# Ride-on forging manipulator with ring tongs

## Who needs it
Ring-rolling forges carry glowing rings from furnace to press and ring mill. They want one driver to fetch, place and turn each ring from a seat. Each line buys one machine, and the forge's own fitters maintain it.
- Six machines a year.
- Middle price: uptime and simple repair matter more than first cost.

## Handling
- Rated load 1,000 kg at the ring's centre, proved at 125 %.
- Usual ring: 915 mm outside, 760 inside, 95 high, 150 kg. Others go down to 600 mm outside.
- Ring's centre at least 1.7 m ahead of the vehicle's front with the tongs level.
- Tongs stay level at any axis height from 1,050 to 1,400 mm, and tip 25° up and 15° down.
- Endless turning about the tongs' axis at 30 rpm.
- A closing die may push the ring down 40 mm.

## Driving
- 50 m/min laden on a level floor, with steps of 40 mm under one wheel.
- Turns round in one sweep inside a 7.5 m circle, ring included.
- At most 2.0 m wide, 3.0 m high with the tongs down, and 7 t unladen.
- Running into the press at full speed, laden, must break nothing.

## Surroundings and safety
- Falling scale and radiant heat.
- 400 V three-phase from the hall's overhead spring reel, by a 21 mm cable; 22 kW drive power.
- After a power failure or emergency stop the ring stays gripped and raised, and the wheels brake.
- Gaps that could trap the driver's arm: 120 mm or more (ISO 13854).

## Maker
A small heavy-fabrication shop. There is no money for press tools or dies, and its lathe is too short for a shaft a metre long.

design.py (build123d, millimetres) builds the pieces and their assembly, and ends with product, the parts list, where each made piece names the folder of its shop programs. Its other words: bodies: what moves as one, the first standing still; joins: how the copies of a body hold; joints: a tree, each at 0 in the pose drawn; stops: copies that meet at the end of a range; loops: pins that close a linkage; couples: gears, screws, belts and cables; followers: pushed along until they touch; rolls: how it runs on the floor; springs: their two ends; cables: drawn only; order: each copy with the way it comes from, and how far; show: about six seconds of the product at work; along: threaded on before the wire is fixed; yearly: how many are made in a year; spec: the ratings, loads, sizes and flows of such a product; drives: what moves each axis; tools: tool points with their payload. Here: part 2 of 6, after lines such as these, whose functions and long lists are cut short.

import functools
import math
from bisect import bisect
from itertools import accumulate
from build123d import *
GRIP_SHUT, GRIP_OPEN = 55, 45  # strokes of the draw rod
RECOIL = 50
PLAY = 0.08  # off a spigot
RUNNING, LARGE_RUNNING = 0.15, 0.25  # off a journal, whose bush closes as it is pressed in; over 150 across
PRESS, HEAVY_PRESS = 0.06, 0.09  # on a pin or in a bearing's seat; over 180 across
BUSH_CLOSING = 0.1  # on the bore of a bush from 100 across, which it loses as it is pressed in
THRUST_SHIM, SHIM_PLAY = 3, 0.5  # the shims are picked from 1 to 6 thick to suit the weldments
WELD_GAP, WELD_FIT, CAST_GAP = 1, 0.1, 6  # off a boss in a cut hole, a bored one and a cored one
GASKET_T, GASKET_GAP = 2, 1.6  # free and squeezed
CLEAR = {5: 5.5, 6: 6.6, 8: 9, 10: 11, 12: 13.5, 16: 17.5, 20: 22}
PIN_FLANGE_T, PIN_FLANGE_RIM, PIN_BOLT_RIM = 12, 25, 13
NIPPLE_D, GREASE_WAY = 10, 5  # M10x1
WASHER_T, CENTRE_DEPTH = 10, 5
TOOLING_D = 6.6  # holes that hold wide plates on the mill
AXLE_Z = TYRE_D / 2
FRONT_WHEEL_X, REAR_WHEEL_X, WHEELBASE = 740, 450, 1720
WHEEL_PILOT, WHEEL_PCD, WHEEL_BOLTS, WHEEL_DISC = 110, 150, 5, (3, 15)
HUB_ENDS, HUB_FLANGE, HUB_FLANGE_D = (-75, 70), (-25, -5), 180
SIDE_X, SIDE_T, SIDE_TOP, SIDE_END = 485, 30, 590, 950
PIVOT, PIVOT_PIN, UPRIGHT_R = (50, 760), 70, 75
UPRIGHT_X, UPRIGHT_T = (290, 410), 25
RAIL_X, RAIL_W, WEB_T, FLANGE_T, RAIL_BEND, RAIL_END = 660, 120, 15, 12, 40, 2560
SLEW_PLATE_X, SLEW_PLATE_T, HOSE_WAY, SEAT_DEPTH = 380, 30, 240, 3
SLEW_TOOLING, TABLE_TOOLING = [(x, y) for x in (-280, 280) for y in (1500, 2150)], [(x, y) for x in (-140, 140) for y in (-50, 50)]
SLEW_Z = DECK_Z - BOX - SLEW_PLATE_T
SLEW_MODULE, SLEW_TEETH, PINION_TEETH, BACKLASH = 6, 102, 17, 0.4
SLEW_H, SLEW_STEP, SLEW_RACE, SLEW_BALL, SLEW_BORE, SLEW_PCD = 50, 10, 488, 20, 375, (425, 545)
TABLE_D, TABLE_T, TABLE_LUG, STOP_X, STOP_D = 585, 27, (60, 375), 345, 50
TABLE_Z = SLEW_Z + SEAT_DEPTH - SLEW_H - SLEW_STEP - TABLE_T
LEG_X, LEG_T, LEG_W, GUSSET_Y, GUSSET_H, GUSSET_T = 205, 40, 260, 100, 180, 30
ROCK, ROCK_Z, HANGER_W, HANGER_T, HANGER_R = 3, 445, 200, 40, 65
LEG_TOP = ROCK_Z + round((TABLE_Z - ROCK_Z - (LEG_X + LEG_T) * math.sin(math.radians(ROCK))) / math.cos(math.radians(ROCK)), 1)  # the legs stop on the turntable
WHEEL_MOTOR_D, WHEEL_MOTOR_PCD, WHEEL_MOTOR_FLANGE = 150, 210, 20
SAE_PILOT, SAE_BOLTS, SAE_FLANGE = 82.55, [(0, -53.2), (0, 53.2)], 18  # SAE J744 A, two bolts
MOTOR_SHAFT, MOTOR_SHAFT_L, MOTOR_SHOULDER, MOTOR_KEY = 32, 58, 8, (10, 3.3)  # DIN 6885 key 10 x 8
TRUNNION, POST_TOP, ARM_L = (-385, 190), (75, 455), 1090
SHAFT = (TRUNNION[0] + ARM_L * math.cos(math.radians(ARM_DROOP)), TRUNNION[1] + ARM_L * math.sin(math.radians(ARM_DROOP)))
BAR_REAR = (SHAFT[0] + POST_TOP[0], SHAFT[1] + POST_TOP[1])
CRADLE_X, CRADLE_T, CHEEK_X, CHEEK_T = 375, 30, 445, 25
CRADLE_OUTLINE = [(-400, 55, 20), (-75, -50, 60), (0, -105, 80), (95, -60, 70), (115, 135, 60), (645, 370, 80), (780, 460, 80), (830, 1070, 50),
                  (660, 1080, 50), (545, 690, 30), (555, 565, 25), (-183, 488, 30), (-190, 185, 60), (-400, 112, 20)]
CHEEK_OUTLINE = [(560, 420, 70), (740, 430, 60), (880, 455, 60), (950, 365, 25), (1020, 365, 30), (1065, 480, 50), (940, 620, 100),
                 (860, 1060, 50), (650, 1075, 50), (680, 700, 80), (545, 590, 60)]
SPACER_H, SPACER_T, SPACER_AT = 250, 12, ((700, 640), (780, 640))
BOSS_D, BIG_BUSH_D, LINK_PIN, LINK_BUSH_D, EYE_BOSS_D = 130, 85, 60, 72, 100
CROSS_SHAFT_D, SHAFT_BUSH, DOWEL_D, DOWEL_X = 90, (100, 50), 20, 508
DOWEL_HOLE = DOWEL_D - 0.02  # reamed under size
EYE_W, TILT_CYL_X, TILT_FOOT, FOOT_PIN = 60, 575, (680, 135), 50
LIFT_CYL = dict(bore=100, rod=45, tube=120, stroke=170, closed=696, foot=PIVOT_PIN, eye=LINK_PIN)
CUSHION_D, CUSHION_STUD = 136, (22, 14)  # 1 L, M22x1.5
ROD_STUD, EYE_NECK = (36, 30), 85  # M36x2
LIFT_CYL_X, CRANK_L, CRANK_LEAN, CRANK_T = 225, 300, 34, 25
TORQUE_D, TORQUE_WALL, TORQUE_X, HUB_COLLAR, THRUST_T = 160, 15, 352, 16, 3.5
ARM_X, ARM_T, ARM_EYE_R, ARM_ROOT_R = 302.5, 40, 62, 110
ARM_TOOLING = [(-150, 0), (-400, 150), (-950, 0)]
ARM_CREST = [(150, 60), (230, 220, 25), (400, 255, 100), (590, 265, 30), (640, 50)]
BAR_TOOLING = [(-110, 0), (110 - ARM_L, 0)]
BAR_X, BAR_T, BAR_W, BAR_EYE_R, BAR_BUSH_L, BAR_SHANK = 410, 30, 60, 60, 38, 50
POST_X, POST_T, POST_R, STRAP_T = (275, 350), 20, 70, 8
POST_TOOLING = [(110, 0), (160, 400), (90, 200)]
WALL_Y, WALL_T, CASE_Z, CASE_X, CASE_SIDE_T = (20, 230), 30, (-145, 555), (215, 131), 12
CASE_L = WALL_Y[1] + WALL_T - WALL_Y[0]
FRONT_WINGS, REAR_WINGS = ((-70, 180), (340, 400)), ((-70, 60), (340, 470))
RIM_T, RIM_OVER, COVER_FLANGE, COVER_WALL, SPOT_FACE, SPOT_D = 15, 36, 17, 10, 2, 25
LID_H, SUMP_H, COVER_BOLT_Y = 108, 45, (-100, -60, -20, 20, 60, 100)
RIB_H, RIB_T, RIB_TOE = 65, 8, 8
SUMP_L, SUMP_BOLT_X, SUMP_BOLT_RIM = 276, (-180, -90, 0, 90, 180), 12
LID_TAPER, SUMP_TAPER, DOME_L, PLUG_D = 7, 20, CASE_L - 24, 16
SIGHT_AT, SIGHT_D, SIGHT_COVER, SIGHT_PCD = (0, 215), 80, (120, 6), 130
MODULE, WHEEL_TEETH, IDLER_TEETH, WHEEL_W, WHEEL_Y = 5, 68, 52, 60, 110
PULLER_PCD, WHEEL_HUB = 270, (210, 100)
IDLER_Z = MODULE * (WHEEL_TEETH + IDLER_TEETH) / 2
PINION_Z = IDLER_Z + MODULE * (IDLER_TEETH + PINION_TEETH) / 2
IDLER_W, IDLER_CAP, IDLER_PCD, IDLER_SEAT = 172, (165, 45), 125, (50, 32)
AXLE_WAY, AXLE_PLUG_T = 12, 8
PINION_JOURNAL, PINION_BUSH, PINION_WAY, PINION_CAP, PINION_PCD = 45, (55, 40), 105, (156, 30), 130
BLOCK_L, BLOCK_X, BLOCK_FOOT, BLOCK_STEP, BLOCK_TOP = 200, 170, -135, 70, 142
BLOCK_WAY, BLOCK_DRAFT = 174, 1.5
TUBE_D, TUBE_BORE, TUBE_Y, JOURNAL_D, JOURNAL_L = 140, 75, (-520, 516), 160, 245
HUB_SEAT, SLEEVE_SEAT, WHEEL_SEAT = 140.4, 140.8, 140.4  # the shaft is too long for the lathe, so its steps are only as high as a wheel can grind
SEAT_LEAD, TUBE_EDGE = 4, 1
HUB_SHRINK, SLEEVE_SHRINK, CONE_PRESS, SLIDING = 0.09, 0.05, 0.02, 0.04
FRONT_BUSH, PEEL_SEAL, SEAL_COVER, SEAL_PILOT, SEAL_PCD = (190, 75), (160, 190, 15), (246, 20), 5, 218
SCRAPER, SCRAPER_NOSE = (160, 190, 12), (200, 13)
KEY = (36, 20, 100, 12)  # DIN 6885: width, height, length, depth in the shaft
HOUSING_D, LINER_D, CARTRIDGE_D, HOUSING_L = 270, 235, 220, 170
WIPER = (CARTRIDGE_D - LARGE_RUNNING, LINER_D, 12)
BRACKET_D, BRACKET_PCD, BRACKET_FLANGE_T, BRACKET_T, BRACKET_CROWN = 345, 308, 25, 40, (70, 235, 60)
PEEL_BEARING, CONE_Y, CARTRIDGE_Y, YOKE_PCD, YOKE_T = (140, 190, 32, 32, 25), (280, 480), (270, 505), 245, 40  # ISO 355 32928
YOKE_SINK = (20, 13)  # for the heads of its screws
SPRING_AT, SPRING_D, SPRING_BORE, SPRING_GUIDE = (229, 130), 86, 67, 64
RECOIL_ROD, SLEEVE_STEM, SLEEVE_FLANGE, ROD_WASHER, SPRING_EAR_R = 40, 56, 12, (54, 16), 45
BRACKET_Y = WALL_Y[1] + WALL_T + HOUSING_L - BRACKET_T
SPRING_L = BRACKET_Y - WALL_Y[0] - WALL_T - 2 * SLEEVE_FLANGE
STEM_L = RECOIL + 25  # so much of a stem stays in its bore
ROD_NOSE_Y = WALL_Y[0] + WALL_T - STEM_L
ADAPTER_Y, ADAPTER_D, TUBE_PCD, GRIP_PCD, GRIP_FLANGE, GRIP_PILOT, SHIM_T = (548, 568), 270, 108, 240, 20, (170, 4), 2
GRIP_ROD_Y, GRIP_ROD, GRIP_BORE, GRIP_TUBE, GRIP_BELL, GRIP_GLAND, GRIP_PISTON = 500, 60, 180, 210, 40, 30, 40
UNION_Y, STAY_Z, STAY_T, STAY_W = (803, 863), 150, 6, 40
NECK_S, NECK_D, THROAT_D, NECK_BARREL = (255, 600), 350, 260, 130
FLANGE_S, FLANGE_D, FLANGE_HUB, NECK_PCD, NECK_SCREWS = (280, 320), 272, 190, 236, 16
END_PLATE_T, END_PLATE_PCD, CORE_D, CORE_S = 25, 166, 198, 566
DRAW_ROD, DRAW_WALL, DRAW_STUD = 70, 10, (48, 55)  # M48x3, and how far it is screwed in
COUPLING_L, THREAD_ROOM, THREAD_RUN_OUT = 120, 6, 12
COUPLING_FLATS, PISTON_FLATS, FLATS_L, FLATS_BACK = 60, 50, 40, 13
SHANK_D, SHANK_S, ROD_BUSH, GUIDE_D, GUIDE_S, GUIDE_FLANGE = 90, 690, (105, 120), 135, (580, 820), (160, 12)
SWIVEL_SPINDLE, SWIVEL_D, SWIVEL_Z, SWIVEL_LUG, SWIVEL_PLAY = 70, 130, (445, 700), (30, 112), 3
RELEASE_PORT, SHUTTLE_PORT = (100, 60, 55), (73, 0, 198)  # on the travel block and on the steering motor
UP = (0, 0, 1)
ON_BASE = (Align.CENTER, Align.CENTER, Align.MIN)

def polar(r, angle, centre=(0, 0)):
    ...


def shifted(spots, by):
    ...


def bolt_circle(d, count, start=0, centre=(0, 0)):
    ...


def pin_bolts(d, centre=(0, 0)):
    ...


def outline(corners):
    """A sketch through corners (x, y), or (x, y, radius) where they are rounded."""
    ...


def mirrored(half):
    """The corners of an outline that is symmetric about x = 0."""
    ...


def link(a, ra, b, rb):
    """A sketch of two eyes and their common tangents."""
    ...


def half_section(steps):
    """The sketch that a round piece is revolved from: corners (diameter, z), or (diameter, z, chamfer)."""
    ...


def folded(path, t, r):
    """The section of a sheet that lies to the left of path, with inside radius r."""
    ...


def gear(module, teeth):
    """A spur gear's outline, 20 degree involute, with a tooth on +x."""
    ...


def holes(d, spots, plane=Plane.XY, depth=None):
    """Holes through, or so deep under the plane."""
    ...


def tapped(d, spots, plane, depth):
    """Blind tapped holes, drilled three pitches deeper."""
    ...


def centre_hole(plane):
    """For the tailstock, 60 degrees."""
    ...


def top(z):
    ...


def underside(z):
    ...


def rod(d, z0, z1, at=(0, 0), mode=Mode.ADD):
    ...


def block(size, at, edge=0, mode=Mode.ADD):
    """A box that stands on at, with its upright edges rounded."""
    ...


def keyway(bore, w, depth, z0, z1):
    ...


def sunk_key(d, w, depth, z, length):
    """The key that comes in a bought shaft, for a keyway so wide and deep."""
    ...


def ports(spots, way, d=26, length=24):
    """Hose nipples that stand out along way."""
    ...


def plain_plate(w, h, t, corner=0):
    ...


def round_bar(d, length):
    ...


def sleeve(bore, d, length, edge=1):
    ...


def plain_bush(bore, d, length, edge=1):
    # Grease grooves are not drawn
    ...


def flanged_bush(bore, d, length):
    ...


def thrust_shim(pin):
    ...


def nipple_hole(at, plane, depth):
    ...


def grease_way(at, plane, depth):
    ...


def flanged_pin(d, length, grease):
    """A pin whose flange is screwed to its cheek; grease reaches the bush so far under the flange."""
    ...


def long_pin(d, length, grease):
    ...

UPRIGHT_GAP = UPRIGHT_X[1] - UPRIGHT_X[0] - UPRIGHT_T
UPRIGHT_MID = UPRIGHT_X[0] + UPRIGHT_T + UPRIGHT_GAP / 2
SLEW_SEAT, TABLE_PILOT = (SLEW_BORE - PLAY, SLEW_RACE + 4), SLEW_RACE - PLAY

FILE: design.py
# Turntable

def make_slewing_inner_ring():
    with BuildPart() as ring:
        revolve(half_section([(SLEW_BORE, -SLEW_H, 2), (SLEW_RACE - 0.1, -SLEW_H), (SLEW_RACE - 0.1, 0), (SLEW_BORE, 0, 2)]), Axis.Z)
        with Locations((0, 0, -(SLEW_H + SLEW_STEP) / 2)):
            Torus(SLEW_RACE / 2, SLEW_BALL / 2)
        holes(CLEAR[16], bolt_circle(SLEW_PCD[0], 12, 15))
        holes(26, bolt_circle(SLEW_PCD[0], 12, 15), underside(-SLEW_H), 17)
    return ring.part


def make_slewing_gear_ring():
    with BuildPart() as ring:
        extrude(gear(SLEW_MODULE, SLEW_TEETH), SLEW_H, dir=UP)
        holes(SLEW_RACE, [(0, 0)])
        with Locations((0, 0, (SLEW_H + SLEW_STEP) / 2)):
            Torus(SLEW_RACE / 2, SLEW_BALL / 2 + 0.05, mode=Mode.SUBTRACT)
        holes(16, bolt_circle(SLEW_PCD[1], 12, 15), underside(0), 35)
    return ring.part


def make_turntable():
    with BuildPart() as table:
        with BuildSketch():
            Circle(TABLE_D / 2)
            Rectangle(*TABLE_LUG, align=(Align.CENTER, Align.MAX))
        extrude(amount=TABLE_T)
        rod(TABLE_PILOT, TABLE_T, TABLE_T + SEAT_DEPTH)
        holes(2 * GUSSET_Y - 20, [(0, 0)])
        block((SWIVEL_LUG[0] + SWIVEL_PLAY, SWIVEL_LUG[1], TABLE_T + SEAT_DEPTH), (0, SWIVEL_LUG[1] / 2 + 8, 0), 5, Mode.SUBTRACT)  # takes the swivel's housing round
        holes(TOOLING_D, TABLE_TOOLING)
        holes(CLEAR[16], bolt_circle(SLEW_PCD[1], 12, 15))
    return table.part


def make_steering_stop():
    return round_bar(STOP_D, SLEW_Z - TABLE_Z)


def make_wheel_leg():
    with BuildPart() as leg:
        with BuildSketch():
            Circle(LEG_W / 2)
            Rectangle(LEG_W, LEG_TOP - AXLE_Z, align=(Align.CENTER, Align.MIN))
        extrude(amount=LEG_T)
        holes(WHEEL_MOTOR_D, [(0, 0)])
        holes(16, bolt_circle(WHEEL_MOTOR_PCD, 6, 90))
    return leg.part


def make_leg_gusset():
    with BuildPart() as gusset:
        block((2 * LEG_X, GUSSET_H, GUSSET_T), (0, LEG_TOP - ROCK_Z - GUSSET_H / 2, 0))
        holes(LINK_BUSH_D, [(0, 0)])
    return gusset.part


HANGER_Y = GUSSET_Y + (GUSSET_T + BAR_BUSH_L) / 2 + SHIM_PLAY + THRUST_SHIM


def make_axle_hanger():
    with BuildPart() as hanger:
        extrude(outline(mirrored([(HANGER_R, -HANGER_R, 50), (HANGER_W / 2, TABLE_Z - ROCK_Z)])), HANGER_T)
        holes(LINK_PIN, [(0, 0)])
        holes(10, pin_bolts(LINK_PIN))
    return hanger.part


def make_axle_pin():
    length = HANGER_T + THRUST_SHIM + BAR_BUSH_L + 3
    return flanged_pin(LINK_PIN, length, length - BAR_BUSH_L / 2)


WHEEL_MOTOR_Z = LEG_X + LEG_T - REAR_WHEEL_X
WHEEL_MOTOR_PORTS = [(*polar(WHEEL_MOTOR_D / 2, angle), WHEEL_MOTOR_Z - back) for back in (55, 90) for angle in (-16, 16)]


def make_wheel_motor_case():
    z, d = WHEEL_MOTOR_Z, WHEEL_MOTOR_D - PLAY
    with BuildPart() as case:
        revolve(half_section([(0, z - 215), (d, z - 215, 8), (d, z), (245, z), (245, z + WHEEL_MOTOR_FLANGE, 2), (140, z + WHEEL_MOTOR_FLANGE), (130, -30), (60, -30), (60, -150), (0, -150)]), Axis.Z)
        holes(CLEAR[16], bolt_circle(WHEEL_MOTOR_PCD, 6))
    return case.part


def make_wheel_motor_hub():
    with BuildPart() as hub:
        revolve(half_section([(0, -149.9), (59.9, -149.9), (59.9, HUB_FLANGE[0]), (HUB_FLANGE_D, HUB_FLANGE[0]), (HUB_FLANGE_D, WHEEL_DISC[0]),
                              (WHEEL_PILOT - 0.2, WHEEL_DISC[0]), (WHEEL_PILOT - 0.2, 45, 6), (0, 45)]), Axis.Z)
        holes(16, bolt_circle(WHEEL_PCD, WHEEL_BOLTS))
    return hub.part


MOTOR_PORTS = [(79, y, 170) for y in (-17, 17)]


def make_orbital_motor_case():
    with BuildPart() as case:
        with BuildSketch():
            add(link((0, 0), 48, SAE_BOLTS[0], 15))
            add(link((0, 0), 48, SAE_BOLTS[1], 15))
        extrude(amount=SAE_FLANGE, dir=UP)
        rod(SAE_PILOT - PLAY, -6, 0)
        rod(80, SAE_FLANGE, 70)
        block((110, 84, 140), (0, 0, 70), 22)
        ports([(x - 24, y, z) for x, y, z in MOTOR_PORTS], (1, 0, 0))
        holes(CLEAR[12], SAE_BOLTS)
        rod(40, -6, 90, mode=Mode.SUBTRACT)
    return case.part


def make_steering_motor_case():
    """A shuttle gives whichever line has pressure to the brakes' release."""
    with BuildPart() as case:
        add(make_orbital_motor_case())
        ports([(SHUTTLE_PORT[0] - 18, *SHUTTLE_PORT[1:])], (1, 0, 0), 14, 18)
    return case.part


def make_orbital_motor_shaft():
    d = MOTOR_SHAFT - 0.02
    with BuildPart() as shaft:
        revolve(half_section([(0, -MOTOR_SHAFT_L), (d, -MOTOR_SHAFT_L, 1), (d, -MOTOR_SHOULDER), (39.9, -MOTOR_SHOULDER), (39.9, 89.9), (0, 89.9)]), Axis.Z)
        sunk_key(MOTOR_SHAFT, *MOTOR_KEY, 5 - MOTOR_SHAFT_L, 40)
        holes(8, [(0, 0)], underside(-MOTOR_SHAFT_L), 22)
    return shaft.part


STEER_PINION_L = SLEW_PLATE_T - SEAT_DEPTH + SLEW_STEP + SLEW_H - MOTOR_SHOULDER


def make_steering_pinion():
    with BuildPart() as pinion:
        extrude(gear(SLEW_MODULE, PINION_TEETH), SLEW_H, dir=UP)
        rod(70, SLEW_H, STEER_PINION_L)
        holes(MOTOR_SHAFT, [(0, 0)])
        keyway(MOTOR_SHAFT, *MOTOR_KEY, 0, STEER_PINION_L)
    return pinion.part


def make_pinion_washer():
    return sleeve(CLEAR[8], 50, WASHER_T)


# Cradle

def make_cradle_plate():
    with BuildPart() as plate:
        extrude(outline(CRADLE_OUTLINE), CRADLE_T)
        holes(BOSS_D - 20 + WELD_GAP, [(0, 0)])
        holes(BOSS_D + WELD_GAP, [SHAFT])
        holes(BIG_BUSH_D + WELD_GAP, [BAR_REAR])
    return plate.part


def make_cradle_cheek():
    with BuildPart() as cheek:
        extrude(outline(CHEEK_OUTLINE), CHEEK_T)
        holes(BOSS_D + WELD_GAP, [SHAFT])
        holes(LINK_PIN, [BAR_REAR])
        holes(10, pin_bolts(LINK_PIN, BAR_REAR))
    return cheek.part


def make_cheek_spacer():
    return plain_plate(CHEEK_X - CRADLE_X - CRADLE_T, SPACER_H, SPACER_T)


PIVOT_BUSH_L = UPRIGHT_GAP - 2 * (THRUST_SHIM + SHIM_PLAY)
PIVOT_BOSS_L = PIVOT_BUSH_L - 2


def make_pivot_boss():
    d, shoulder = BOSS_D - 20, CRADLE_X - UPRIGHT_MID + PIVOT_BOSS_L / 2
    with BuildPart() as boss:
        revolve(half_section([(BIG_BUSH_D, 0, 1), (BOSS_D, 0, 2), (BOSS_D, shoulder), (d, shoulder), (d, PIVOT_BOSS_L, 0.5), (BIG_BUSH_D, PIVOT_BOSS_L, 1)]), Axis.Z)
    return boss.part


def make_shaft_boss():
    cheek, end = CHEEK_X - CRADLE_X, TILT_CYL_X - EYE_W / 2 - 1 - CRADLE_X
    with BuildPart() as boss:
        revolve(half_section([(CROSS_SHAFT_D, 0, 1), (BOSS_D, 0, 1), (BOSS_D, CRADLE_T), (BOSS_D + 15, CRADLE_T), (BOSS_D + 15, cheek), (BOSS_D, cheek),
                              (BOSS_D, end, 2), (CROSS_SHAFT_D, end, 1)]), Axis.Z)
        holes(DOWEL_HOLE, [(0, DOWEL_X - CRADLE_X)], Plane.YZ)
    return boss.part


def make_bar_boss():
    with BuildPart() as boss:
        revolve(half_section([(LINK_PIN, -10, 1), (EYE_BOSS_D, -10, 2), (EYE_BOSS_D, 0), (BIG_BUSH_D, 0), (BIG_BUSH_D, CRADLE_T, 1), (LINK_PIN, CRADLE_T, 1)]), Axis.Z)
    return boss.part


def make_pivot_bush():
    return plain_bush(PIVOT_PIN, BIG_BUSH_D, PIVOT_BUSH_L)


def make_pivot_shim():
    return thrust_shim(PIVOT_PIN)


SHAFT_END_X = TILT_CYL_X + EYE_W / 2 + 1
SHAFT_STEPS = [(CROSS_SHAFT_D - RUNNING - lead, z) for lead, z in ((0.8, -SHAFT_END_X), (0, SEAT_LEAD - SHAFT_END_X), (0, SHAFT_END_X - SEAT_LEAD), (0.8, SHAFT_END_X))]


def make_cross_shaft():
    with BuildPart() as shaft:
        revolve(half_section([(0, -SHAFT_END_X), *SHAFT_STEPS, (0, SHAFT_END_X)]), Axis.Z)
        holes(DOWEL_HOLE, [(0, -DOWEL_X), (0, DOWEL_X)], Plane.YZ)
        tapped(16, [(0, 0)], top(SHAFT_END_X), 32)
        tapped(16, [(0, 0)], underside(-SHAFT_END_X), 32)
    return shaft.part


def make_end_washer():
    return sleeve(CLEAR[16], 90, WASHER_T)


def make_shaft_washer():
    with BuildPart() as washer:
        Cylinder(CROSS_SHAFT_D / 2 + 10, WASHER_T, align=ON_BASE)
        holes(CLEAR[16], [(0, 0)])
    return washer.part


def make_shaft_shim():
    return thrust_shim(CROSS_SHAFT_D)


PIVOT_PIN_END = LIFT_CYL_X - EYE_W / 2 - 1


def make_pivot_pin():
    length = UPRIGHT_X[1] + UPRIGHT_T - PIVOT_PIN_END
    with BuildPart() as pin:
        add(flanged_pin(PIVOT_PIN, length, 72))
        tapped(16, [(0, 0)], underside(-length), 32)
    return pin.part


def make_foot_pin():
    return long_pin(FOOT_PIN, RAIL_X - SIDE_X - 2, 85)


def make_link_pin():
    return flanged_pin(LINK_PIN, POST_X[1] + POST_T - POST_X[0] - 2, 46)


def make_crank_pin():
    return flanged_pin(LINK_PIN, EYE_W + 2 + 2 * CRANK_T, 56)


def make_foot_spacer():
    return sleeve(FOOT_PIN + 0.5, 75, TILT_CYL_X - EYE_W / 2 - SIDE_X - SIDE_T - 1)


def make_pivot_spacer():
    return sleeve(PIVOT_PIN + 0.5, 95, UPRIGHT_X[0] - LIFT_CYL_X - EYE_W / 2 - 1)


def eye(pin, z, neck):
    """A cylinder's bushed eye at z, with its neck up or down."""
    with Locations(Location((0, 0, z), (0, 90, 0))):
        Cylinder(pin / 2 + 20, EYE_W)
    block((EYE_W, pin + 10, abs(neck)), (0, 0, min(z, z + neck)))
    with Locations(Location((0, 0, z), (0, 90, 0))):
        Cylinder(pin / 2, EYE_W, mode=Mode.SUBTRACT)


def cylinder_ports(cylinder):
    return [(x, cylinder["tube"] / 2 + 35, 125) for x in (-17, 17)]


def make_cylinder_barrel(cylinder):
    """Welded cylinder, with its holding valve at the foot and a pipe to the gland."""
    bore, tube, head = cylinder["bore"], cylinder["tube"], cylinder["closed"] - EYE_NECK - 5
    with BuildPart() as barrel:
        revolve(half_section([(0, 56), (tube, 56, 5), (tube, head - 70), (tube + 8, head - 70), (tube + 8, head, 3), (cylinder["rod"] + 0.1, head),
                              (cylinder["rod"] + 0.1, 125 + cylinder["stroke"]), (bore, 125 + cylinder["stroke"]), (bore, 65), (0, 65)]), Axis.Z)
        eye(cylinder["foot"], 0, 58)
        block((70, 38, 70), (0, tube / 2 + 16, 90), 4)
        block((70, 38, 60), (0, tube / 2 + 18, head - 65), 4)
        rod(14, 150, head - 60, (0, tube / 2 + 16))
    return barrel.part


CUSHION_PORT = Plane((0, LIFT_CYL["tube"] / 2 + 37, LIFT_CYL["closed"] - EYE_NECK - 40), (1, 0, 0), (0, 1, 0))


def make_lift_barrel():
    """The cushion's port opens into the rod side, behind the holding valve."""
    with BuildPart() as barrel:
        add(make_cylinder_barrel(LIFT_CYL))
        holes(CUSHION_STUD[0], [(0, 0)], CUSHION_PORT, CUSHION_STUD[1] + 2)
    return barrel.part


def make_lift_cushion():
    with BuildPart() as cushion:
        with BuildSketch():
            RegularPolygon(20.5, 6, major_radius=False)
        extrude(amount=26)
        rod(CUSHION_STUD[0], -CUSHION_STUD[1], 0)
        with Locations((0, 0, 20 + CUSHION_D / 2)):
            Sphere(CUSHION_D / 2)
        rod(28, CUSHION_D + 10, CUSHION_D + 35)
    return cushion.part


def make_cylinder_rod(cylinder):
    shoulder = cylinder["closed"] - EYE_NECK
    with BuildPart() as ram:
        rod(cylinder["bore"] - 0.1, 65, 125)
        rod(cylinder["rod"], 125, shoulder)
        rod(ROD_STUD[0], shoulder, shoulder + ROD_STUD[1])
    return ram.part


def make_rod_eye(cylinder):
    with BuildPart() as part:
        eye(cylinder["eye"], cylinder["closed"], -EYE_NECK)
        holes(ROD_STUD[0], [(0, 0)], underside(cylinder["closed"] - EYE_NECK), ROD_STUD[1] + 4)
    return part.part


# Lift

def make_torque_tube():
    with BuildPart() as tube:
        rod(TORQUE_D, -TORQUE_X, TORQUE_X)
        holes(TORQUE_D - 2 * TORQUE_WALL, [(0, 0)])
    return tube.part


HUB_D = TORQUE_D - TORQUE_WALL


def make_lift_hub():
    d = TORQUE_D - 2 * TORQUE_WALL - WELD_GAP
    with BuildPart() as hub:
        revolve(half_section([(SHAFT_BUSH[0], -70, 1), (d, -70, 2), (d, 0), (HUB_D, 0), (HUB_D, HUB_COLLAR, 1), (SHAFT_BUSH[0], HUB_COLLAR, 1)]), Axis.Z)
        grease_way((0, HUB_COLLAR / 2), Plane.YZ.offset(HUB_D / 2), HUB_D / 2)
    return hub.part


def make_shaft_bush():
    with BuildPart() as bush:
        add(flanged_bush(CROSS_SHAFT_D + BUSH_CLOSING, *SHAFT_BUSH))
        holes(GREASE_WAY, [(0, -HUB_COLLAR / 2)], Plane.YZ.offset(HUB_D / 2), HUB_D / 2)
    return bush.part


def make_lift_arm():
    with BuildPart() as arm:
        with BuildSketch():
            add(link((0, 0), ARM_ROOT_R, (-ARM_L, 0), ARM_EYE_R))
            add(outline([(-c[0], *c[1:]) for c in ARM_CREST]))
        extrude(amount=ARM_T, dir=UP)
        holes(TORQUE_D + WELD_FIT, [(0, 0)])
        holes(LINK_BUSH_D, [(-ARM_L, 0)])
        holes(TOOLING_D, ARM_TOOLING)
    return arm.part


def make_lift_crank():
    with BuildPart() as crank:
        extrude(link((0, 0), ARM_ROOT_R, (CRANK_L, 0), POST_R), CRANK_T, dir=UP)
        holes(TORQUE_D + WELD_FIT, [(0, 0)])
        holes(LINK_PIN, [(CRANK_L, 0)])
        holes(10, pin_bolts(LINK_PIN, (CRANK_L, 0)))
    return crank.part


def make_arm_bush():
    return plain_bush(LINK_PIN, LINK_BUSH_D, POST_X[1] - POST_X[0] - POST_T - 2 * (THRUST_SHIM + SHIM_PLAY))


def make_arm_shim():
    return thrust_shim(LINK_PIN)


def make_top_bar():
    with BuildPart() as bar:
        with BuildSketch() as sketch:
            Rectangle(ARM_L, BAR_W, align=(Align.MAX, Align.CENTER))
            with Locations((0, 0), (-ARM_L, 0)):
                Circle(BAR_EYE_R)
            fillet([v for v in sketch.vertices() if abs(abs(v.Y) - BAR_W / 2) < 0.01], 60)
        extrude(amount=BAR_T)
        holes(LINK_BUSH_D, [(0, 0), (-ARM_L, 0)])
        holes(TOOLING_D, BAR_TOOLING)
    return bar.part


def make_bar_bush():
    return plain_bush(LINK_PIN, LINK_BUSH_D, BAR_BUSH_L)


BAR_SEAT_X = BAR_X + (BAR_T - BAR_BUSH_L - 1) / 2


def make_bar_pin():
    """The end screw draws its shoulder against the post."""
    shank, journal = BAR_SEAT_X - POST_X[0] - 1, BAR_BUSH_L + 1
    with BuildPart() as pin:
        revolve(half_section([(0, -shank), (BAR_SHANK - PLAY, -shank, 2), (BAR_SHANK - PLAY, 0), (LINK_PIN - RUNNING, 0), (LINK_PIN - RUNNING, journal),
                              (95, journal), (95, journal + PIN_FLANGE_T, 2), (0, journal + PIN_FLANGE_T)]), Axis.Z)
        tapped(16, [(0, 0)], underside(-shank), 32)
        nipple_hole((0, 0), top(journal + PIN_FLANGE_T), journal)
        holes(GREASE_WAY, [(0, journal / 2)], Plane.XZ.offset(LINK_PIN / 2), LINK_PIN / 2)
    return pin.part


# Peel housing

def make_inner_post():
    rear = WALL_Y[1] + WALL_T
    with BuildPart() as post:
        with BuildSketch():
            add(link((0, 0), POST_R, POST_TOP, POST_R))
            add(outline([(0, -POST_R), (rear, -POST_R), (rear, REAR_WINGS[1][1] + 10, 10), (POST_TOP[0], POST_TOP[1] + POST_R - 10)]))
        extrude(amount=POST_T, dir=UP)
        holes(LINK_PIN, [(0, 0)])
        holes(BAR_SHANK, [POST_TOP])
        holes(TOOLING_D, POST_TOOLING)
    return post.part


def make_outer_post():
    with BuildPart() as post:
        extrude(link((0, 0), POST_R, POST_TOP, POST_R), POST_T, dir=UP)
        holes(LINK_PIN, [(0, 0)])
        holes(10, pin_bolts(LINK_PIN))
        holes(EYE_BOSS_D + WELD_GAP, [POST_TOP])
    return post.part


def make_post_boss():
    gap, end = POST_X[1] - POST_X[0] - POST_T, BAR_SEAT_X - POST_X[0] - POST_T
    with BuildPart() as boss:
        revolve(half_section([(BAR_SHANK, 0, 1), (EYE_BOSS_D + 15, 0), (EYE_BOSS_D + 15, gap), (EYE_BOSS_D, gap), (EYE_BOSS_D, end, 2), (BAR_SHANK, end, 1)]), Axis.Z)
    return boss.part


def strap_path(wrap=75, tail=12):
    """The inside of the strap that closes the front of a post and wraps round both its ends."""
    front = math.degrees(math.atan2(POST_TOP[1], POST_TOP[0])) + 90
    reach, tangent = POST_R / math.cos(math.radians(wrap / 2)), POST_R * math.tan(math.radians(wrap / 2))
    low, high = polar(reach, front + wrap / 2), polar(reach, front - wrap / 2, POST_TOP)
    return [polar(tangent + tail, front + wrap + 90, low), low, high, polar(tangent + tail, front - wrap - 90, high)]


STRAP_W = POST_X[1] + POST_T - POST_X[0]


def make_post_strap():
    with BuildPart() as strap:
        extrude(folded(strap_path(), STRAP_T, POST_R), STRAP_W)
    return strap.part


def case_half_width(z):
    return CASE_X[0] + (CASE_X[1] - CASE_X[0]) * (z - CASE_Z[0]) / (CASE_Z[1] - CASE_Z[0])


def wall_outline(wings):
    """A wall of the gear case, with the wings that reach the posts."""
    half = [(CASE_X[0], CASE_Z[0])]
    for z0, z1 in wings:
        half += [(case_half_width(z0), z0, 10), (POST_X[0], z0), (POST_X[0], z1), (case_half_width(z1), z1, 10)]
    return outline(mirrored([*half, (CASE_X[1], CASE_Z[1])]))


SPRING_SPOTS = [(side * SPRING_AT[0], SPRING_AT[1]) for side in (-1, 1)]


def make_front_wall():
    with BuildPart() as wall:
        extrude(wall_outline(FRONT_WINGS), WALL_T)
        holes(BLOCK_WAY, [(0, 0)])
        holes(LINK_PIN, [(0, IDLER_Z)])
        holes(12, bolt_circle(IDLER_PCD, 4, 45, (0, IDLER_Z)))
        holes(PINION_WAY, [(0, PINION_Z)])
        holes(10, bolt_circle(PINION_PCD, 4, 45, (0, PINION_Z)))
        holes(SLEEVE_STEM, SPRING_SPOTS)
    return wall.part


def make_rear_wall():
    with BuildPart() as wall:
        extrude(wall_outline(REAR_WINGS), WALL_T)
        holes(CARTRIDGE_D + 4, [(0, 0)])
        holes(LINK_PIN, [(0, IDLER_Z)])
        holes(SAE_PILOT, [(0, PINION_Z)])
        holes(12, [(y, PINION_Z) for _, y in SAE_BOLTS])
    return wall.part


CASE_LEAN = math.degrees(math.atan2(CASE_X[0] - CASE_X[1], CASE_Z[1] - CASE_Z[0]))


SIGHT_BOLTS = bolt_circle(SIGHT_PCD, 4, 45)


def make_case_side():
    with BuildPart() as side:
        block((WALL_Y[1] - WALL_Y[0] - WALL_T, CASE_Z[1] - CASE_Z[0] + 3, CASE_SIDE_T), (0, 0, 0))
        holes(SIGHT_D, [SIGHT_AT])
        holes(8, shifted(SIGHT_BOLTS, SIGHT_AT))
    return side.part


def sight_plate(t):
    with BuildPart() as plate:
        block((SIGHT_COVER[0], SIGHT_COVER[0], t), (0, 0, 0), 10)
        holes(CLEAR[8], SIGHT_BOLTS)
    return plate.part


def make_inspection_cover():
    return sight_plate(SIGHT_COVER[1])


def make_inspection_gasket():
    with BuildPart() as gasket:
        add(sight_plate(GASKET_T))
        holes(SIGHT_D, [(0, 0)])
    return gasket.part


def cover_bolts(half_width):
    return [(side * (half_width + RIM_OVER / 2), y) for side in (-1, 1) for y in COVER_BOLT_Y]


LID_BOLTS = cover_bolts(CASE_X[1])
SUMP_BOLTS = cover_bolts(CASE_X[0]) + [(x, side * (SUMP_L / 2 - SUMP_BOLT_RIM)) for side in (-1, 1) for x in SUMP_BOLT_X]


def case_rim(half_width, length, bolts, t, hole):
    with BuildPart() as rim:
        with BuildSketch():
            RectangleRounded(2 * (half_width + RIM_OVER), length, 12)
            RectangleRounded(2 * (half_width - 22), CASE_L - 2 * WALL_T, 5, mode=Mode.SUBTRACT)
        extrude(amount=t)
        holes(hole, bolts)
    return rim.part


def make_top_rim():
    return case_rim(CASE_X[1], CASE_L, LID_BOLTS, RIM_T, 10)


def make_rim_rib():
    """One stands under the top rim between each two of the lid's bolts."""
    head, foot, tip = CASE_X[1] + WELD_FIT, case_half_width(CASE_Z[1] - RIB_H) + WELD_FIT, CASE_X[1] + RIM_OVER - 2
    with BuildPart() as rib:
        extrude(outline([(head, 0), (tip, 0), (tip, -RIB_TOE), (foot + RIB_TOE, -RIB_H), (foot, -RIB_H)]), RIB_T)
    return rib.part


def make_bottom_rim():
    return case_rim(CASE_X[0], SUMP_L, SUMP_BOLTS, RIM_T, 10)


def make_lid_gasket():
    return case_rim(CASE_X[1], CASE_L, LID_BOLTS, GASKET_T, CLEAR[10])


def make_sump_gasket():
    return case_rim(CASE_X[0], SUMP_L, SUMP_BOLTS, GASKET_T, CLEAR[10])


def cover_dome(half_width, length, height, taper, stock=0):
    """The outside of a flanged dome as cast, with stock under its joint face."""
    with BuildPart() as dome:
        with BuildSketch(top(COVER_FLANGE)):
            RectangleRounded(2 * (half_width + RIM_OVER - 1), length - 2, 12)
        extrude(amount=-COVER_FLANGE - stock, taper=-3)
        with BuildSketch(top(COVER_FLANGE)):
            RectangleRounded(2 * half_width, DOME_L, 30)
        extrude(amount=height - COVER_FLANGE, taper=taper)
        fillet(dome.edges().group_by(Axis.Z)[-1], 16)
        fillet(dome.faces().filter_by(Plane.XY).sort_by(Axis.Z)[1].inner_wires()[0].edges(), 4)
    return dome.part


def cover_hollow(half_width, height, taper, stock=0):
    inset = 2 * (COVER_WALL + 3 + (height - COVER_WALL - COVER_FLANGE) * math.tan(math.radians(taper)))
    with BuildPart() as hollow:
        with BuildSketch(top(height - COVER_WALL)):
            RectangleRounded(2 * half_width - inset, DOME_L - inset, 14)
        extrude(amount=COVER_WALL - height - stock, taper=-taper)
        fillet(hollow.edges().group_by(Axis.Z)[-1], 7)
    return hollow.part


def cover(half_width, length, bolts, height, taper):
    with BuildPart() as part:
        add(cover_dome(half_width, length, height, taper))
        add(cover_hollow(half_width, height, taper), mode=Mode.SUBTRACT)
        holes(CLEAR[10], bolts)
        holes(SPOT_D, bolts, top(COVER_FLANGE + SPOT_FACE), 2 * SPOT_FACE)
        holes(PLUG_D, [(0, 0)])
        holes(28, [(0, 0)], top(height), SPOT_FACE)
    return part.part


def make_case_lid():
    return cover(CASE_X[1], CASE_L, LID_BOLTS, LID_H, LID_TAPER)


def make_case_sump():
    return cover(CASE_X[0], SUMP_L, SUMP_BOLTS, SUMP_H, SUMP_TAPER)


BLOCK_CROWN = Plane((0, BLOCK_TOP, 0), (-1, 0, 0), (0, *polar(1, BLOCK_DRAFT)))
BUSH_FLOOR = BLOCK_L - SEAL_PILOT - FRONT_BUSH[1]


def block_casting(stock=0):
    """The bearing block as cast, without its core, with stock on both ends."""
    with BuildPart() as casting:
        for z in (-stock, BLOCK_L + stock):
            with BuildSketch(Plane.XY.offset(z)):
                add(outline(mirrored([(BLOCK_X, BLOCK_FOOT, 15), (BLOCK_X, BLOCK_STEP, 8), (BLOCK_X - 15, BLOCK_STEP, 5), (70, BLOCK_TOP, 40)])))
                if z:
                    offset(amount=-z * math.tan(math.radians(BLOCK_DRAFT)))
        loft()
    return casting.part


def make_bearing_block():
    """Welded to the front wall all round, so that it holds grease."""
    with BuildPart() as bearing:
        add(block_casting())
        holes(BLOCK_WAY, [(0, 0)])
        holes(FRONT_BUSH[0], [(0, 0)], top(BLOCK_L), BLOCK_L - BUSH_FLOOR)
        grease_way((0, BUSH_FLOOR + FRONT_BUSH[1] / 2), BLOCK_CROWN, BLOCK_TOP)
        tapped(10, bolt_circle(SEAL_PCD, 4, 45), top(BLOCK_L), 20)
    return bearing.part


def make_front_bush():
    with BuildPart() as bush:
        add(sleeve(JOURNAL_D, FRONT_BUSH[0] + HEAVY_PRESS, FRONT_BUSH[1]))
        holes(2 * GREASE_WAY, [(0, 0)], Plane((0, BLOCK_TOP, FRONT_BUSH[1] / 2), z_dir=(0, 1, 0)), BLOCK_TOP)
    return bush.part

def make_seal_cover():
    """Its nose holds the scraper, which cleans the journal before a recoil draws that through the seal."""
    (d, t), pilot, nose, tip = SEAL_COVER, FRONT_BUSH[0] - PLAY, SCRAPER_NOSE[0], SEAL_COVER[1] + SCRAPER_NOSE[1]
    with BuildPart() as ring:
        revolve(half_section([(JOURNAL_D + 2, 0.5 - SEAL_PILOT), (pilot, 0.5 - SEAL_PILOT, 1), (pilot, 0), (d, 0), (d, t, 3), (nose, t), (nose, tip, 1), (PEEL_SEAL[1], tip, 1),
                              (PEEL_SEAL[1], t - PEEL_SEAL[2]), (JOURNAL_D + 2, t - PEEL_SEAL[2])]), Axis.Z)
        holes(CLEAR[10], bolt_circle(SEAL_PCD, 4, 45))
        holes(17, bolt_circle(SEAL_PCD, 4, 45), top(t), 11)
    return ring.part


HOUSING_SIDE = Plane.YZ.offset(HOUSING_D / 2)


def make_rear_housing():
    with BuildPart() as housing:
        add(sleeve(LINER_D, HOUSING_D, HOUSING_L))
        grease_way((0, HOUSING_L / 2), HOUSING_SIDE, HOUSING_D / 2)
    return housing.part


def make_housing_liner():
    with BuildPart() as liner:
        add(sleeve(CARTRIDGE_D, LINER_D + HEAVY_PRESS, HOUSING_L - WIPER[2]))
        holes(GREASE_WAY, [(0, HOUSING_L / 2)], HOUSING_SIDE, HOUSING_D / 2)
    return liner.part


def make_housing_flange():
    with BuildPart() as flange:
        rod(BRACKET_D, 0, BRACKET_FLANGE_T)
        holes(HOUSING_D + WELD_FIT, [(0, 0)])
        holes(16, bolt_circle(BRACKET_PCD, 6))
    return flange.part


def make_spring_bracket():
    """Two long fitting studs draw it up against the springs before its screws go in."""
    with BuildPart() as bracket:
        with BuildSketch():
            for at in SPRING_SPOTS:
                add(link((0, 0), BRACKET_D / 2, at, SPRING_EAR_R))
            add(outline(mirrored([SPRING_AT, polar(SPRING_EAR_R, 65, SPRING_AT), BRACKET_CROWN])))
        extrude(amount=BRACKET_T, dir=UP)
        holes(HOUSING_D + 0.2, [(0, 0)])
        holes(SLEEVE_STEM, SPRING_SPOTS)
        holes(CLEAR[16], bolt_circle(BRACKET_PCD, 6))
    return bracket.part


# Rotation

def make_gear_wheel():
    """Its hub is as long as the key, whose flank would bear 49 MPa if it took the peak torque alone."""
    d, length = WHEEL_HUB
    with BuildPart() as wheel:
        extrude(gear(MODULE, WHEEL_TEETH), WHEEL_W, dir=UP)
        rod(d, WHEEL_W, length)
        with Locations(underside(0)):
            CounterSinkHole(WHEEL_SEAT / 2, WHEEL_SEAT / 2 + 1, length, 90)
        holes(CLEAR[16], bolt_circle(PULLER_PCD, 4, 45))
        keyway(WHEEL_SEAT, KEY[0], KEY[1] - KEY[3] + 0.4, 0, length)
    return wheel.part


def make_idler():
    with BuildPart() as idler:
        extrude(gear(MODULE, IDLER_TEETH), IDLER_W, dir=UP)
        holes(LINK_BUSH_D, [(0, 0)])
    return idler.part


def make_idler_bush():
    return flanged_bush(LINK_PIN, LINK_BUSH_D, 60)


def make_idler_axle():
    """Grease comes through the cap and leaves between the bushes."""
    d, seat, nose, tail = LINK_PIN - RUNNING, IDLER_SEAT[0] + PRESS, IDLER_SEAT[1] - 2, AXLE_PLUG_T + 1 - CASE_L
    with BuildPart() as axle:
        revolve(half_section([(0, tail), (d, tail, 2), (d, 0), (seat, 0), (seat, nose, 1.5), (0, nose)]), Axis.Z)
        centre_hole(underside(tail))
        holes(AXLE_WAY, [(0, 0)], top(nose), nose + CASE_L / 2 - 10)
        holes(GREASE_WAY, [(0, 18 - CASE_L / 2)], Plane.XZ.offset(LINK_PIN / 2), LINK_PIN / 2)
    return axle.part


def make_axle_plug():
    with BuildPart() as plug:
        revolve(half_section([(LINK_PIN - 6, -AXLE_PLUG_T), (LINK_PIN, -AXLE_PLUG_T, 0.5), (LINK_PIN, 0), (0, 0), (0, -2), (LINK_PIN - 6, -2)]), Axis.Z)
    return plug.part


def make_idler_cap():
    (d, t), (bore, depth) = IDLER_CAP, IDLER_SEAT
    with BuildPart() as cap:
        revolve(half_section([(bore, 0, 1), (d, 0), (d, t, 5), (0, t), (0, depth), (bore, depth)]), Axis.Z)
        holes(CLEAR[12], bolt_circle(IDLER_PCD, 4, 45))
        holes(20, bolt_circle(IDLER_PCD, 4, 45), top(t), 15)
        holes(NIPPLE_D, [(0, 0)])
    return cap.part


PINION_FACE = (22, 92)  # from the motor's shoulder
PINION_SHOULDER = CASE_L - MOTOR_SHOULDER - WALL_T - 0.5


def make_rotation_pinion():
    end, d = PINION_SHOULDER + PINION_BUSH[1], PINION_JOURNAL - RUNNING
    with BuildPart() as pinion:
        revolve(half_section([(0, 0), (68, 0, 1), (68, PINION_FACE[1]), (60, PINION_FACE[1]), (60, PINION_SHOULDER), (d, PINION_SHOULDER), (d, end, 1.5), (0, end)]), Axis.Z)
        extrude(top(PINION_FACE[0] + 4) * gear(MODULE, PINION_TEETH), PINION_FACE[1] - PINION_FACE[0] - 4, dir=UP)
        holes(MOTOR_SHAFT, [(0, 0)], underside(0), MOTOR_SHAFT_L)
        keyway(MOTOR_SHAFT, *MOTOR_KEY, 0, MOTOR_SHAFT_L - 10)
        centre_hole(top(end))
    return pinion.part


def make_pinion_cap():
    (d, t), (bore, depth) = PINION_CAP, PINION_BUSH
    with BuildPart() as cap:
        revolve(half_section([(bore, -WALL_T, 1), (PINION_WAY - PLAY, -WALL_T, 1), (PINION_WAY - PLAY, 0), (d, 0), (d, t, 5), (0, t), (0, depth - WALL_T + 4),
                              (bore - 6, depth - WALL_T + 4), (bore - 6, depth - WALL_T), (bore, depth - WALL_T)]), Axis.Z)
        holes(CLEAR[10], bolt_circle(PINION_PCD, 4, 45))
        holes(18, bolt_circle(PINION_PCD, 4, 45), top(t), 12)
        holes(NIPPLE_D, [(0, 0)])
    return cap.part


def make_pinion_bush():
    return plain_bush(PINION_JOURNAL, *PINION_BUSH, 0.5)


KEY_Y, WHEEL_END = WHEEL_Y + WHEEL_HUB[1] / 2, WHEEL_Y + WHEEL_HUB[1]


def shaft_steps():
    """(diameter, place) along the shaft. Its seats fall away from the sleeve's to both ends, each with a lead-in, so that no tight part passes over another seat."""
    (front, rear), sleeve_end = TUBE_Y, JOURNAL_L - FLANGE_S[0]
    wheel, cone, cone_end, tail = WHEEL_SEAT - SLIDING, TUBE_D + CONE_PRESS, CONE_Y[0] + PEEL_BEARING[2], TUBE_D - SLIDING
    return [(HUB_SEAT, front), (HUB_SEAT, -FLANGE_S[0]), (SLEEVE_SEAT, SEAT_LEAD - FLANGE_S[0]), (SLEEVE_SEAT, sleeve_end),
            (wheel, sleeve_end + SEAT_LEAD), (wheel, WHEEL_END - SEAT_LEAD), (cone, WHEEL_END), (cone, cone_end), (tail, cone_end + SEAT_LEAD), (tail, rear)]


def make_hollow_shaft():
    """No weld and no shoulder lies in its rotating bending, 90 MPa at the tong flange with the rated load."""
    (w, _, length, depth), (nose, *seats, tail) = KEY, shaft_steps()
    with BuildPart() as shaft:
        revolve(half_section([(TUBE_BORE, TUBE_Y[0]), (*nose, TUBE_EDGE), *seats, (*tail, TUBE_EDGE), (TUBE_BORE, TUBE_Y[1])]), Axis.Z)
        with BuildSketch(Plane((WHEEL_SEAT / 2 - depth, 0, KEY_Y), (0, 0, 1), (1, 0, 0))):
            SlotOverall(length, w)
        extrude(amount=depth, mode=Mode.SUBTRACT)
        for end in (underside(TUBE_Y[0]), top(TUBE_Y[1])):
            tapped(16, bolt_circle(TUBE_PCD, 8, 22.5), end, 36)
    return shaft.part


def make_shaft_key():
    w, h, length, _ = KEY
    with BuildPart() as key:
        with BuildSketch():
            SlotOverall(length - 0.2, w - 0.02)
        extrude(amount=h)
        chamfer(key.edges().group_by(Axis.Z)[-1], 1)
    return key.part


NECK_BOLTS = bolt_circle(NECK_PCD, NECK_SCREWS)


def make_tong_flange():
    """Its long hub is shrunk on the shaft and carries the tongs' bending; the end plate keeps it from creeping."""
    bore, t, length = HUB_SEAT - HUB_SHRINK, FLANGE_S[1] - FLANGE_S[0], -TUBE_Y[0] - FLANGE_S[0]
    with BuildPart() as flange:
        revolve(half_section([(bore, 0, 1), (FLANGE_D - PLAY, 0, 1), (FLANGE_D - PLAY, t, 1), (FLANGE_HUB, t, 3), (FLANGE_HUB, length, 1), (bore, length, 1)]), Axis.Z)
        holes(CLEAR[16], NECK_BOLTS)
        tapped(12, bolt_circle(END_PLATE_PCD, 8), top(length), 28)
    return flange.part


def make_end_plate():
    with BuildPart() as plate:
        Cylinder(FLANGE_HUB / 2, END_PLATE_T, align=ON_BASE)
        holes(TUBE_BORE, [(0, 0)])
        holes(CLEAR[16], bolt_circle(TUBE_PCD, 8, 22.5))
        holes(CLEAR[12], bolt_circle(END_PLATE_PCD, 8))
    return plate.part


def make_journal_sleeve():
    """Its running face is induction-hardened and ground."""
    return sleeve(SLEEVE_SEAT - SLEEVE_SHRINK, JOURNAL_D - LARGE_RUNNING, JOURNAL_L)


def make_front_spacer():
    return sleeve(SLEEVE_SEAT + 0.1, JOURNAL_D - 2, WHEEL_Y + FLANGE_S[0] - JOURNAL_L)


def make_rear_spacer():
    return sleeve(TUBE_D + 0.3, JOURNAL_D - 2, CONE_Y[0] - WHEEL_END)


def make_cone_spacer():
    """Faced to length at assembly, it sets the taper bearings."""
    return sleeve(TUBE_D + 0.3, JOURNAL_D - 2, CONE_Y[1] - CONE_Y[0] - 2 * PEEL_BEARING[2], 0.5)


def make_bearing_cartridge():
    (y0, y1), d, seat = CARTRIDGE_Y, CARTRIDGE_D - LARGE_RUNNING, PEEL_BEARING[1] - HEAVY_PRESS
    front, rear = CONE_Y[0] + PEEL_BEARING[2], CONE_Y[1] - PEEL_BEARING[2]
    with BuildPart() as cartridge:
        revolve(half_section([(seat, y0, 1), (d, y0, 2), (d, y1 - 20), (HOUSING_D, y1 - 20, 1), (HOUSING_D, y1, 1), (seat, y1, 1),
                              (seat, rear), (174, rear), (174, front), (seat, front)]), Axis.Z)
        holes(12, bolt_circle(YOKE_PCD, 6, 30))
    return cartridge.part


STAY_BOLT = STAY_Z + 34


def make_recoil_yoke():
    """Each ear takes 80 kN at the end of the recoil, at 170 MPa; the web between them carries their bending across."""
    with BuildPart() as yoke:
        with BuildSketch():
            for at in SPRING_SPOTS:
                add(link((0, 0), HOUSING_D / 2 + 5, at, SPRING_EAR_R))
            add(outline(mirrored([SPRING_AT, (SPRING_AT[0], SPRING_AT[1] + SPRING_EAR_R)])))
            add(link((0, 0), HOUSING_D / 2 + 5, (0, -STAY_BOLT), STAY_W / 2))
        extrude(amount=YOKE_T, dir=UP)
        holes(JOURNAL_D + 10, [(0, 0)])
        holes(CLEAR[12], bolt_circle(YOKE_PCD, 6))
        holes(YOKE_SINK[0], bolt_circle(YOKE_PCD, 6), underside(0), YOKE_SINK[1])
        holes(CLEAR[20], SPRING_SPOTS)
        tapped(10, [(0, STAY_BOLT)], underside(0), 24)
    return yoke.part


def make_recoil_rod():
    length = CARTRIDGE_Y[1] - ROD_NOSE_Y
    with BuildPart() as bar:
        rod(RECOIL_ROD, 0, length)
        tapped(20, [(0, 0)], top(length), 40)
        tapped(20, [(0, 0)], underside(0), 40)
    return bar.part


def make_spring_sleeve():
    """Its stem never leaves its bore. The two sleeves of a spring meet at the end of the recoil."""
    guide, stem, bore = SLEEVE_FLANGE + (SPRING_L - RECOIL) / 2, SLEEVE_STEM - 0.2, RECOIL_ROD + 0.2
    with BuildPart() as part:
        revolve(half_section([(bore, -STEM_L, 0.5), (stem, -STEM_L, 1), (stem, 0), (SPRING_D - 2, 0), (SPRING_D - 2, SLEEVE_FLANGE),
                              (SPRING_GUIDE, SLEEVE_FLANGE), (SPRING_GUIDE, guide, 2), (bore, guide, 0.5)]), Axis.Z)
    return part.part


def make_rod_washer():
    return sleeve(CLEAR[20], *ROD_WASHER, 0.5)


def make_rod_collar():
    return sleeve(RECOIL_ROD + 0.2, ROD_WASHER[0], CARTRIDGE_Y[1] - BRACKET_Y - STEM_L, 0.5)


def make_recoil_spring():
    # Drawn as the room that its rings and their gaiter take
    with BuildPart() as spring:
        rod(SPRING_D, 0, SPRING_L)
        holes(SPRING_BORE, [(0, 0)])
    return spring.part


# Grip

def make_bearing_shim():
    """Picked 0.2 thinner than its gap, so that the adapter clamps cones, spacers and gear wheel with 160 kN."""
    with BuildPart() as shim:
        rod(TUBE_D - 1, 0, SHIM_T)
        holes(TUBE_BORE, [(0, 0)])
        holes(CLEAR[16], bolt_circle(TUBE_PCD, 8, 22.5))
    return shim.part


RECESS_Y, GRIP_BOLTS = ADAPTER_Y[1] - GRIP_PILOT[1], bolt_circle(GRIP_PCD, 12, 15)


def make_cylinder_adapter():
    """Screwed to the shaft's end, it holds the bearings, spacers and gear wheel on the shaft."""
    (y0, y1), floor = ADAPTER_Y, TUBE_Y[1] + SHIM_T
    with BuildPart() as adapter:
        revolve(half_section([(TUBE_D, CONE_Y[1], 1), (JOURNAL_D, CONE_Y[1], 1), (JOURNAL_D, y0), (ADAPTER_D, y0, 1), (ADAPTER_D, y1, 1), (GRIP_PILOT[0], y1, 1),
                              (GRIP_PILOT[0], RECESS_Y), (TUBE_BORE, RECESS_Y, 1), (TUBE_BORE, floor, 1), (TUBE_D, floor)]), Axis.Z)
        holes(CLEAR[16], bolt_circle(TUBE_PCD, 8, 22.5))
        holes(26, bolt_circle(TUBE_PCD, 8, 22.5), top(RECESS_Y), 17)
        holes(12, GRIP_BOLTS)
    return adapter.part


PISTON_Y = ADAPTER_Y[1] + GRIP_BELL + GRIP_GLAND + GRIP_OPEN


def make_grip_barrel():
    y, front, rear, end = ADAPTER_Y[1], PISTON_Y - GRIP_OPEN, PISTON_Y + GRIP_PISTON + GRIP_SHUT, UNION_Y[0] - 5
    pilot = GRIP_PILOT[0] - PLAY
    with BuildPart() as barrel:
        revolve(half_section([(GRIP_ROD + 0.1, y + GRIP_BELL), (TUBE_D, y + GRIP_BELL), (TUBE_D, RECESS_Y + 0.5), (pilot, RECESS_Y + 0.5, 0.5), (pilot, y), (ADAPTER_D, y),
                              (ADAPTER_D, y + GRIP_FLANGE, 2), (GRIP_TUBE, y + GRIP_FLANGE), (GRIP_TUBE, end, 15), (50, end), (50, UNION_Y[1]), (0, UNION_Y[1]),
                              (0, rear), (GRIP_BORE, rear), (GRIP_BORE, front), (GRIP_ROD + 0.1, front)]), Axis.Z)
        holes(CLEAR[12], GRIP_BOLTS)
    return barrel.part


def spanner_flats(across, z):
    for side in (-1, 1):
        block((DRAW_ROD, DRAW_ROD, FLATS_L), (side * (across + DRAW_ROD) / 2, 0, z), mode=Mode.SUBTRACT)


def make_grip_piston():
    """With the jaws shut and the barrel drawn back its flats stand out of the adapter; the crosshead is wedged in the fork while it is tightened."""
    with BuildPart() as piston:
        rod(DRAW_STUD[0], GRIP_ROD_Y - DRAW_STUD[1], GRIP_ROD_Y)
        rod(GRIP_ROD, GRIP_ROD_Y, PISTON_Y)
        rod(GRIP_BORE - 0.1, PISTON_Y, PISTON_Y + GRIP_PISTON)
        spanner_flats(PISTON_FLATS, GRIP_ROD_Y + FLATS_BACK)
    return piston.part


UNION_MID = sum(UNION_Y) / 2
UNION_PORTS = [(0, side * 72, UNION_MID) for side in (-1, 1)]


def make_rotary_union():
    with BuildPart() as union:
        add(sleeve(50.1, 90, UNION_Y[1] - UNION_Y[0]).moved(Pos(0, 0, UNION_Y[0])))
        block((STAY_Z - 40, 30, 30), (STAY_Z / 2 + 20, 0, UNION_MID - 15))
        ports([(0, y * 0.75, z) for _, y, z in UNION_PORTS], (0, 1, 0), length=18)
        holes(10, [(0, UNION_MID)], Plane.YZ.offset(STAY_Z), 22)
    return union.part


STAY_PATH = [(CARTRIDGE_Y[1] + YOKE_T, STAY_Z + 50), (CARTRIDGE_Y[1] + YOKE_T, STAY_Z), (UNION_MID + 20, STAY_Z)]


def make_union_stay():
    with BuildPart() as stay:
        extrude(folded(STAY_PATH, STAY_T, 8), STAY_W)
        holes(CLEAR[10], [(STAY_BOLT, STAY_W / 2)], Plane.YZ)
        holes(CLEAR[10], [(UNION_MID, STAY_W / 2)], Plane.XZ)
    return stay.part


DRAW_L = GRIP_ROD_Y - COUPLING_L + SHANK_S


def make_draw_rod():
    """A tube, which the stud inside it clamps between crosshead and coupling."""
    with BuildPart() as tube:
        rod(DRAW_ROD, 0, DRAW_L)
        holes(DRAW_ROD - 2 * DRAW_WALL, [(0, 0)])
    return tube.part


def make_draw_stud():
    d, depth = DRAW_STUD
    with BuildPart() as stud:
        revolve(half_section([(0, -depth), (d, -depth, 2), (d, DRAW_L + depth, 2), (0, DRAW_L + depth)]), Axis.Z)
    return stud.part


def make_rod_coupling():
    """The stud's nut, threaded right through for the piston rod."""
    with BuildPart() as coupling:
        revolve(half_section([(DRAW_STUD[0], 0, 0.5), (DRAW_ROD, 0, 0.5), (DRAW_ROD, COUPLING_L, 3), (DRAW_STUD[0], COUPLING_L, 0.5)]), Axis.Z)
        spanner_flats(COUPLING_FLATS, 0)
    return coupling.part


def make_rod_guide():
    (seat, length), (s0, s1), (d, t), face = ROD_BUSH, GUIDE_S, GUIDE_FLANGE, NECK_S[1]
    with BuildPart() as guide:
        revolve(half_section([(SHANK_D + 5, s0, 1), (GUIDE_D, s0, 2), (GUIDE_D, face - t), (d, face - t), (d, face - 2, 2), (GUIDE_D, face - 2), (GUIDE_D, s1, 2),
                              (seat, s1, 1), (seat, s1 - length), (SHANK_D + 5, s1 - length)]), Axis.Z)
    return guide.part


def make_rod_bush():
    return plain_bush(SHANK_D + BUSH_CLOSING, *ROD_BUSH)
